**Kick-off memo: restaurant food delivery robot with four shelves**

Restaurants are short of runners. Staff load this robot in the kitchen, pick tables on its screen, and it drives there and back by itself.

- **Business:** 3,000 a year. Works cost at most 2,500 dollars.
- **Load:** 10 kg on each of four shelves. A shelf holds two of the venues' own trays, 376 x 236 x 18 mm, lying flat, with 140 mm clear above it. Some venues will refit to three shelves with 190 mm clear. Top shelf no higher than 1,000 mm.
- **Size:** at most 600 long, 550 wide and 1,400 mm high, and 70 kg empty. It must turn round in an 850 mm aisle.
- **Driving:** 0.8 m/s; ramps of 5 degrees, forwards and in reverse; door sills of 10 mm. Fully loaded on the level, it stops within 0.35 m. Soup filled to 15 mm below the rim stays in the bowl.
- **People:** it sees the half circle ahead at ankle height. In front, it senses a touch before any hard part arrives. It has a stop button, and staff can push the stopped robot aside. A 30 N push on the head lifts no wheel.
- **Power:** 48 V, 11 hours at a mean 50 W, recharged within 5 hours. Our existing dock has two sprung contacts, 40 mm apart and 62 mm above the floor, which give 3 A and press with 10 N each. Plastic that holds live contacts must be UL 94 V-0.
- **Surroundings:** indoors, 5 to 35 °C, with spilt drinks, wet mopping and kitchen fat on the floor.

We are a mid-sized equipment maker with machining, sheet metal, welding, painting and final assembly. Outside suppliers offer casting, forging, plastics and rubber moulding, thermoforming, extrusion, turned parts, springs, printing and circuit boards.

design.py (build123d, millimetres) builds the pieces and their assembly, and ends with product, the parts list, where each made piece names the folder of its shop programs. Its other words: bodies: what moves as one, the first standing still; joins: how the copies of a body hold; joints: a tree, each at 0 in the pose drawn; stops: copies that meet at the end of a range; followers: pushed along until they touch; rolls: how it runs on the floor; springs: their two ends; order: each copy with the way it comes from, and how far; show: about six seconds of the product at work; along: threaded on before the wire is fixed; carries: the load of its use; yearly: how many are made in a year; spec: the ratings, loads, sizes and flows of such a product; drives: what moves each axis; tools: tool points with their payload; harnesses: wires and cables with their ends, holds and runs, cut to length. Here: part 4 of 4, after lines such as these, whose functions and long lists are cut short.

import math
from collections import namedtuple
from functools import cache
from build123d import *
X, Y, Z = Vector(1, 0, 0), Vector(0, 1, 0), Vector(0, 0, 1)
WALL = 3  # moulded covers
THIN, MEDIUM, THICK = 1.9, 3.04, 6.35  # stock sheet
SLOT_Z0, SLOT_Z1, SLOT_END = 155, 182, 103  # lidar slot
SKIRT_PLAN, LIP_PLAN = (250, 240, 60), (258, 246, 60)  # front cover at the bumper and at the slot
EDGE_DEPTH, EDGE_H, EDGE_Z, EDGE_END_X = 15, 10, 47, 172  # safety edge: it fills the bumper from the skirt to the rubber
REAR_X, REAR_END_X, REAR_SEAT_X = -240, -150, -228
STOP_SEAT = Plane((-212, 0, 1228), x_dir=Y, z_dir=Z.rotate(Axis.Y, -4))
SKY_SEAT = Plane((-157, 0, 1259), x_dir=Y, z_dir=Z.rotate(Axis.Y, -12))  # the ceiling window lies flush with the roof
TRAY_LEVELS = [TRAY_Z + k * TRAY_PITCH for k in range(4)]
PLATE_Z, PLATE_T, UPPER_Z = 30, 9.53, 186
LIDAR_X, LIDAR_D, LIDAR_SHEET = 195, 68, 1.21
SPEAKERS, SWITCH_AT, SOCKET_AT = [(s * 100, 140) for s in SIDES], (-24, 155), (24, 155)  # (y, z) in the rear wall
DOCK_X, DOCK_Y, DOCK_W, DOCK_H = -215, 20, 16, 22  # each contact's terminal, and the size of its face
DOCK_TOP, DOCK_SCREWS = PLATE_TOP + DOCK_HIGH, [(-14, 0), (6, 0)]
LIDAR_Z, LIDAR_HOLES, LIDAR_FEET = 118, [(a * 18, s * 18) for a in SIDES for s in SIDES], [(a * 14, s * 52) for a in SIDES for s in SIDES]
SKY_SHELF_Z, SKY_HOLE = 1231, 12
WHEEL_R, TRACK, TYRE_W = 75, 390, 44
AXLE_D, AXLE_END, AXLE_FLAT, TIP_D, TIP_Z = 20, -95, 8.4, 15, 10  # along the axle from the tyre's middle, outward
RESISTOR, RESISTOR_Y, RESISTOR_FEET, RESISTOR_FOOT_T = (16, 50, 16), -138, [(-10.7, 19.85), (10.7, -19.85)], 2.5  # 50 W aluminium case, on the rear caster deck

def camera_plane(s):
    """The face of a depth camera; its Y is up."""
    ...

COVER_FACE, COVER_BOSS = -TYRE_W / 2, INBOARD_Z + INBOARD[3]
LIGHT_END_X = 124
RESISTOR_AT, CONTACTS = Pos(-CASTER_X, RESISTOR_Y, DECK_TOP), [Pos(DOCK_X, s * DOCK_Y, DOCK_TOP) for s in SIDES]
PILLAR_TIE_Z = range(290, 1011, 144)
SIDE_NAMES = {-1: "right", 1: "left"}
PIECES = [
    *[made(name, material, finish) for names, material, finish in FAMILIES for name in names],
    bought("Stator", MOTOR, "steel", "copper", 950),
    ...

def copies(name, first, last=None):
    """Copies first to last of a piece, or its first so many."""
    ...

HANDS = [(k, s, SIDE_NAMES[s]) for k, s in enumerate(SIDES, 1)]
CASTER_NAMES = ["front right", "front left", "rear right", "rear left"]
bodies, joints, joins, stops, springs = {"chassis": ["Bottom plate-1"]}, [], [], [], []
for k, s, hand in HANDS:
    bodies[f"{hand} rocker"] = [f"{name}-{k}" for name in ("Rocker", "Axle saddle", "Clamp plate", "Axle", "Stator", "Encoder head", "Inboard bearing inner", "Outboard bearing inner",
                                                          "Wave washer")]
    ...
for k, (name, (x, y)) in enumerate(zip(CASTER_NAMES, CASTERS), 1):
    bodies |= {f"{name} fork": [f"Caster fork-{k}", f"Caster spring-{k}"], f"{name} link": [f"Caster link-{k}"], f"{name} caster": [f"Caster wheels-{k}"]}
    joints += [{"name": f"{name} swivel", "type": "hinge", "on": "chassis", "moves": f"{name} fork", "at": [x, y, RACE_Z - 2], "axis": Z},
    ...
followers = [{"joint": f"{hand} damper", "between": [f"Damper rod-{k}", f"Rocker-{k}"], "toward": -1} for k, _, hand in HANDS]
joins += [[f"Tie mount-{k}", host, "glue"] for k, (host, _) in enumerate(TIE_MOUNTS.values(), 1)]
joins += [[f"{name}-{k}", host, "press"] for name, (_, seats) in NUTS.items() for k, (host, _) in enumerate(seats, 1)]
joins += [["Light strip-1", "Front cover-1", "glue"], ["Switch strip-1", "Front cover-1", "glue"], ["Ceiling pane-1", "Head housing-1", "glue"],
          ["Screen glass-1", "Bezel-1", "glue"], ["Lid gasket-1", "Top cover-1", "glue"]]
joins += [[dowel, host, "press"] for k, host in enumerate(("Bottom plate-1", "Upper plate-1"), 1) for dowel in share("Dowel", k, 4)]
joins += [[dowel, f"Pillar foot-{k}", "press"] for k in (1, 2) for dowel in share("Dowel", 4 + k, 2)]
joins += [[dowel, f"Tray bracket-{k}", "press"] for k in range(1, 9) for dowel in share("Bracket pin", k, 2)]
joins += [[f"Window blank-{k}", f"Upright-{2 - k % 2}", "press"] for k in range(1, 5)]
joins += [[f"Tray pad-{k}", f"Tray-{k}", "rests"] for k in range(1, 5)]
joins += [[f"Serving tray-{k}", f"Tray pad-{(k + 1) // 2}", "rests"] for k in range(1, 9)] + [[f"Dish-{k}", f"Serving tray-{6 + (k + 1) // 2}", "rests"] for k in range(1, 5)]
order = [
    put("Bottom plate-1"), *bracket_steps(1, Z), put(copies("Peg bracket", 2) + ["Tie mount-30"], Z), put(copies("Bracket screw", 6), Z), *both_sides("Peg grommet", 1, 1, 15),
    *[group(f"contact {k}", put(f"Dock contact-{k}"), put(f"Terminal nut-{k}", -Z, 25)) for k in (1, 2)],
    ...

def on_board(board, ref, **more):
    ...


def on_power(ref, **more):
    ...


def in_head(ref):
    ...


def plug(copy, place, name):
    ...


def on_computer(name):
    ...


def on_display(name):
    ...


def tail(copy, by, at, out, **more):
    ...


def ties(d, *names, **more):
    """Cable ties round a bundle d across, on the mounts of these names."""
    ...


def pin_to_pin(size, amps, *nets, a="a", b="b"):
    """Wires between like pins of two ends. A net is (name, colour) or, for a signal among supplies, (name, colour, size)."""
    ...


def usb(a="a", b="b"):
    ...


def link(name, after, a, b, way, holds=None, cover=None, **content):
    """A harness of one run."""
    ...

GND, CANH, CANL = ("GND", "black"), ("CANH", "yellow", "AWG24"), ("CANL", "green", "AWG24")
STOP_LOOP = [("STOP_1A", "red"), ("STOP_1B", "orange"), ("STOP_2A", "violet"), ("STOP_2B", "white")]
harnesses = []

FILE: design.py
for k, s, hand in HANDS:
    driver, screwed = f"Driver board-{k}", "Board screw-12"
    grooves = [{"groove": {"tie": f"Axle-{k}", "at": [a * s * 7, s * (TRACK / 2 + AXLE_END + 2), WHEEL_R], "along": Y * -s}} for a in (1, -1)]
    harnesses += [
        link(f"{hand.title()} motor", screwed, tail(f"Stator-{k}", "lead", (s * 7, s * (TRACK / 2 - 6), WHEEL_R), Y * -s), on_board(driver, "J2", fitted_in_place=True),
             [86, "groove", 120, [s * 22, s * 80, 76], [s * 62, s * 70, 80], f"{hand} motor", 100, [s * 80, s * 57, 160], [s * 75, s * 44, 178]], grooves[0] | ties(4.9, f"{hand} motor"),
             wires=pin_to_pin("AWG18 silicone", 5, ("MOTOR_U", "yellow"), ("V", "green"), ("MOTOR_W", "blue"))),
        link(f"{hand.title()} encoder", screwed, tail(f"Encoder head-{k}", "lead", (s * -7, s * (TRACK / 2 + COVER_BOSS), WHEEL_R), Y * -s), on_board(driver, "J3", fitted_in_place=True),
             [80, "groove", 100, [0, s * 72, 77], [s * 28, s * 60, 86], f"{hand} encoder", 95, [s * 41, s * 57, 156], [s * 39, s * 45, 172]], grooves[1] | ties(3.3, f"{hand} encoder"),
             wires=pin_to_pin("AWG26 flex", 0.1, ("+5V", "red"), GND, ("ENC_A", "white"), ("ENC_B", "grey"), ("HALL_U", "yellow"), ("HALL_V", "green"), ("HALL_W", "blue"), ("TEMP", "brown"))),
        link(f"{hand.title()} driver", "Post screw-12", on_board(driver, "J1", keyed=f"label {hand}"), on_power(f"J{1 + k}", keyed=f"label {hand}"),
             [124 + 12 * s, f"{hand} driver", 72, [-138, s * -12, 166]], ties(5.6, f"{hand} driver"), "twisted",
             wires=pin_to_pin("AWG18 silicone", 2.1, ("VMOT", "red"), ("VSYS", "orange", "AWG22"), CANH, ("RUN", "violet", "AWG24"), GND, ("SIDE>GND", "grey", "AWG24") if s < 0 else None, CANL)),
        link(f"{hand.title()} camera", "Mount screw-6", plug(f"Depth camera-{k}", camera_plane(s).location, "data"), on_computer(f"{hand} camera"),
             [107, [173, s * 10, 240], [140, s * 14, 211], f"{hand} camera", 51], ties(3.5, f"{hand} camera"), cables=usb())]


def up_pillar(s, d):
    """The ties from the upper plate to the head frame, and the way between them."""
    names = [f"{SIDE_NAMES[s]} {place}" for place in ("foot", *PILLAR_TIE_Z, "head")]
    way = [names[0], 150, [0, s * 200, 216], names[1], *[step for name in names[2:-1] for step in (147, name)],
           380, [-182, s * 221, 1052], [-184, s * 200, 1080], [-183, s * 160, 1076], [-180, s * 124, 1094],
           [-168, s * 126, 1135], [-188, s * 146, 1165], [-216, s * 148, 1142], [-202, s * 112, 1118], names[-1]]  # the loop lets the head frame slide out for service
    return ties(d, *names[:-1]) | ties(d, names[-1], after="Head screw-2"), way


(left_ties, left_way), (right_ties, right_way) = up_pillar(1, 3), up_pillar(-1, 5.6)
harnesses += [
    link("Battery", "Board screw-12", plug("Battery-1", Pos(Z=PLATE_Z), "power"), on_power("J1"),  # the slack lets the pack down until its plug is below the plate
         [235, [-154, -6, 60], [-150, 0, 86], [-121, 28, 98], [-120, 36, 145], [-134, 41, 162]], cover="braid",
         wires=pin_to_pin("AWG16 silicone", 5.5, GND, ("PACK", "red"))),
    {"name": "Dock", "after": "Board screw-12",  # the rings lie under the terminal screws, whose washers are drawn down on the contacts
     "ends": {"board": on_power("J9"), **{hand: tail(f"Dock contact-{k}", "ring M4", (DOCK_X, s * DOCK_Y, DOCK_TOP + THIN), X, row=Z, after="Contact screw-2") for k, s, hand in HANDS}},
     "holds": {"fork": {"at": [-192, 46, 74], "along": [-1, 0.4, 0]}},
     "runs": [["right", 110, [-174, -12, 74], [-170, 28, 74], "fork"], ["left", 45, [-184, 30, 74], "fork"], ["fork", 135, [-224, 50, 86], [-223, 50, 128], [-210, 42, 146], "board"]],
     "wires": [["DOCK", "right.1", "board.1", "AWG18 red", 3], ["GND", "left.1", "board.2", "AWG18 black", 3]]},
    link("Brake resistor", "Board screw-12", tail("Brake resistor-1", "lead", RESISTOR_AT.position + Vector(0, RESISTOR[1], RESISTOR[2]) / 2, Y), on_power("J12"),
         [135, [-172, -96, 124], [-184, -66, 158], [-194, -38, 160]], cover="twisted", wires=pin_to_pin("AWG22 silicone", 1.7, ("VMOT", "red"), ("DUMP", "brown"))),
    link("Computer", "Computer screw-4", on_power("J4"), on_computer("supply"), [150, [-160, -16, 158], [-152, -5, 188], [-130, -6, 212]], cover="twisted",
         wires=pin_to_pin("AWG22", 1.8, ("+12V", "red"), GND, CANH, CANL)),
    link("Lidar", "Computer screw-4", plug("Lidar-1", Pos(LIDAR_X, 0, LIDAR_Z), "data"), on_computer("lidar"),
         [94, [123, -18, 130], [125, -40, 123], [112, -57, 117], "lidar", 250, [55, -70, 140], [58, -88, 190], [80, -88, 231], [104, -62, 223]], ties(3.5, "lidar"), cables=usb()),
    link("Light strip", "Cover screw-6", tail("Light strip-1", "lead", (LIGHT_END_X, -211.3, SLOT_Z0 + 1.6), -X), on_power("J11"),
         [185, [85, -205, 164], [60, -130, 176], "right front", 112, "right rear", 86, [-136, -66, 164]], ties(2.4, "right front", "right rear"),
         wires=pin_to_pin("AWG24", 0.35, ("+12V", "red"), ("LIGHT", "blue"))),
    link("Bumper switch", "Cover screw-6", tail("Switch strip-1", "lead", (SKIRT_PLAN[0] - 1, 0, EDGE_Z), -X), on_power("J10", fitted_in_place=True),
         [110, [205, 14, 46], "bumper", 225, [120, 48, 80], [108, 60, 135], [70, 92, 170], "left front", 112, "left rear", 90, [-136, 66, 164]], ties(2.4, "bumper", "left front", "left rear"),
         wires=pin_to_pin("AWG24", 0.01, ("BUMP", "white"), GND)),
    link("Left pillar", "Tie mount-27", on_power("J5"), in_head("J1"), [268, [-178, 12, 158], [-166, 9, 188], [-150, 45, 213], *left_way, 100, [-188, 52, 1135], [-168, 36, 1150]], left_ties, "twisted",
         wires=pin_to_pin("AWG22", 1, ("+12V_HEAD", "red"), GND)),
    {"name": "Right pillar", "after": "Tie mount-27", "ends": {"a": on_power("J6"), "b": in_head("J3"), "computer": on_computer("head"), "display": on_display("data")}, "holds": right_ties,
     "runs": [{"via": ["a", 278, [-179, -19, 158], [-166, -9, 188], [-165, -50, 215], [-110, -110, 205], "right foot"], "cover": "tape"}, ["computer", 160, [-132, -62, 210], [-100, -104, 207], "right foot"],
              {"via": right_way, "cover": "braid"}, ["right head", 95, [-186, -54, 1135], [-166, -36, 1148], "b"],
              ["right head", 215, [-208, -44, 1128], [-205, -50, 1172], [-178, -84, 1178], [-148, -68, 1162], "display"]],
     "wires": pin_to_pin("AWG24", 0.1, *[(f"{source}>{net}", colour) for source, (net, colour) in zip(("+12V", "STOP_1", "+12V", "STOP_2"), STOP_LOOP)]), "cables": usb("computer", "display")},
    # The rear cover's leads are long enough to be plugged in while it stands a hand's width off.
    link("Power switch", "Tie mount-27", tail("Power switch-1", "lead", (REAR_X + 24, *SWITCH_AT), X), on_power("J7"),
         [200, [-192, -34, 155], [-168, -62, 148], [-188, -84, 138], [-207, -55, 138], [-205, -20, 143]], wires=pin_to_pin("AWG24", 0.01, ("SWITCH", "orange"), GND)),
    link("Charge socket", "Tie mount-27", tail("Charge socket-1", "solder", (REAR_X + 16, *SOCKET_AT), X, row=Y, pitch=4), on_power("J8"),
         [220, [-200, 38, 160], [-194, 78, 148], [-164, 72, 140], [-170, 36, 146], [-198, 18, 152]], wires=pin_to_pin("AWG18", 3, ("CHARGE", "red"), GND, ("PLUGGED", "white", "AWG22"))),
    {"name": "Speakers", "after": "Tie mount-27",
     "ends": {"computer": on_computer("sound"), **{hand: tail(f"Speaker-{k}", "lead", (REAR_X + WALL + 17, *SPEAKERS[k - 1]), X) for k, _, hand in HANDS}},
     "holds": {"fork": {"at": [-172, 0, 172], "along": [1, 0, 0.6]}},
     "runs": [*[[hand, 160, [-188, s * 92, 158], [-190, s * 50, 172], [-196, s * 16, 170], "fork"] for _, s, hand in HANDS], ["fork", 112, [-155, 5, 190], [-130, 14, 212], "computer"]],
     "wires": [[f"{hand.upper()}{pole}", f"{hand}.{pin}", f"computer.{2 * k - 2 + pin}", f"AWG26 {colour}", 0.5] for k, _, hand in HANDS for pin, pole, colour in ((1, "+", "red"), (2, "-", "black"))]},
    link("Stop button", "Head screw-2", tail("Stop button-1", "solder", STOP_SEAT.offset(-28).origin, -STOP_SEAT.z_dir, row=Y, pitch=3, after="Panel nut-3"), in_head("J4"), [175, [-206, 10, 1160], [-185, 16, 1165], [-172, 0, 1195], [-162, -16, 1170]],
         wires=pin_to_pin("AWG24", 0.1, *STOP_LOOP)),
    link("Display", "Head screw-2", in_head("J2"), on_display("supply"), [135, [-150, 22, 1160], [-152, 10, 1192], [-125, 5, 1178]], cover="twisted",
         wires=pin_to_pin("AWG22", 1, ("+12V_SCREEN", "red"), GND)),
    link("Ceiling camera", "Head screw-2", {**plug("Ceiling camera-1", Pos(SKY_SEAT.origin.X, 0, SKY_SHELF_Z), "data"), "after": "Camera screw-6"}, on_display("camera"),
         [195, [-160, 85, 1225], [-182, 88, 1185], [-160, 66, 1160]], cables=usb()),
]

product = {
    "name": "Four-tray restaurant serving robot",
    "yearly": 3000,
    "pieces": {name: piece for entry in PIECES for name, piece in entry.items()},
    "bodies": bodies, "joints": joints, "joins": joins, "stops": stops, "springs": springs, "followers": followers, "order": order, "harnesses": harnesses,
    "drives": [{"joint": f"{hand} wheel", "by": [f"Stator-{k}", f"Magnet ring-{k}"], "rated": 5, "peak": 10, "speed": 611, "brake": False} for k, _, hand in HANDS],
    "rolls": {"along": X, "wheels": [[f"{hand} wheel", f"Tyre-{k}"] for k, _, hand in HANDS] + [[f"{name} caster", f"Caster wheels-{k}"] for k, name in enumerate(CASTER_NAMES, 1)]},
    "tools": [{"on": f"Tray-{k}", "at": [0, 0, z], "payload_kg": 10} for k, z in enumerate(TRAY_LEVELS, 1)],
    "carries": [{"on": [tray], "newtons": 98} for tray in copies("Tray", 4)],
    "show": [{"light": True, "seconds": 0.5}, {"move": {"roll": 900}, "seconds": 2.2}, {"move": {f"{name} swivel": 180 for name in CASTER_NAMES}, "seconds": 0.8},
             {"move": {"roll": 0}, "seconds": 2.2}, {"move": {f"{name} swivel": 360 for name in CASTER_NAMES}, "seconds": 0.5}],
    "spec": {"size": [527, 500, 1266], "grams": 63000, "volts": 48, "watts": 50, "run_hours": 11},
}
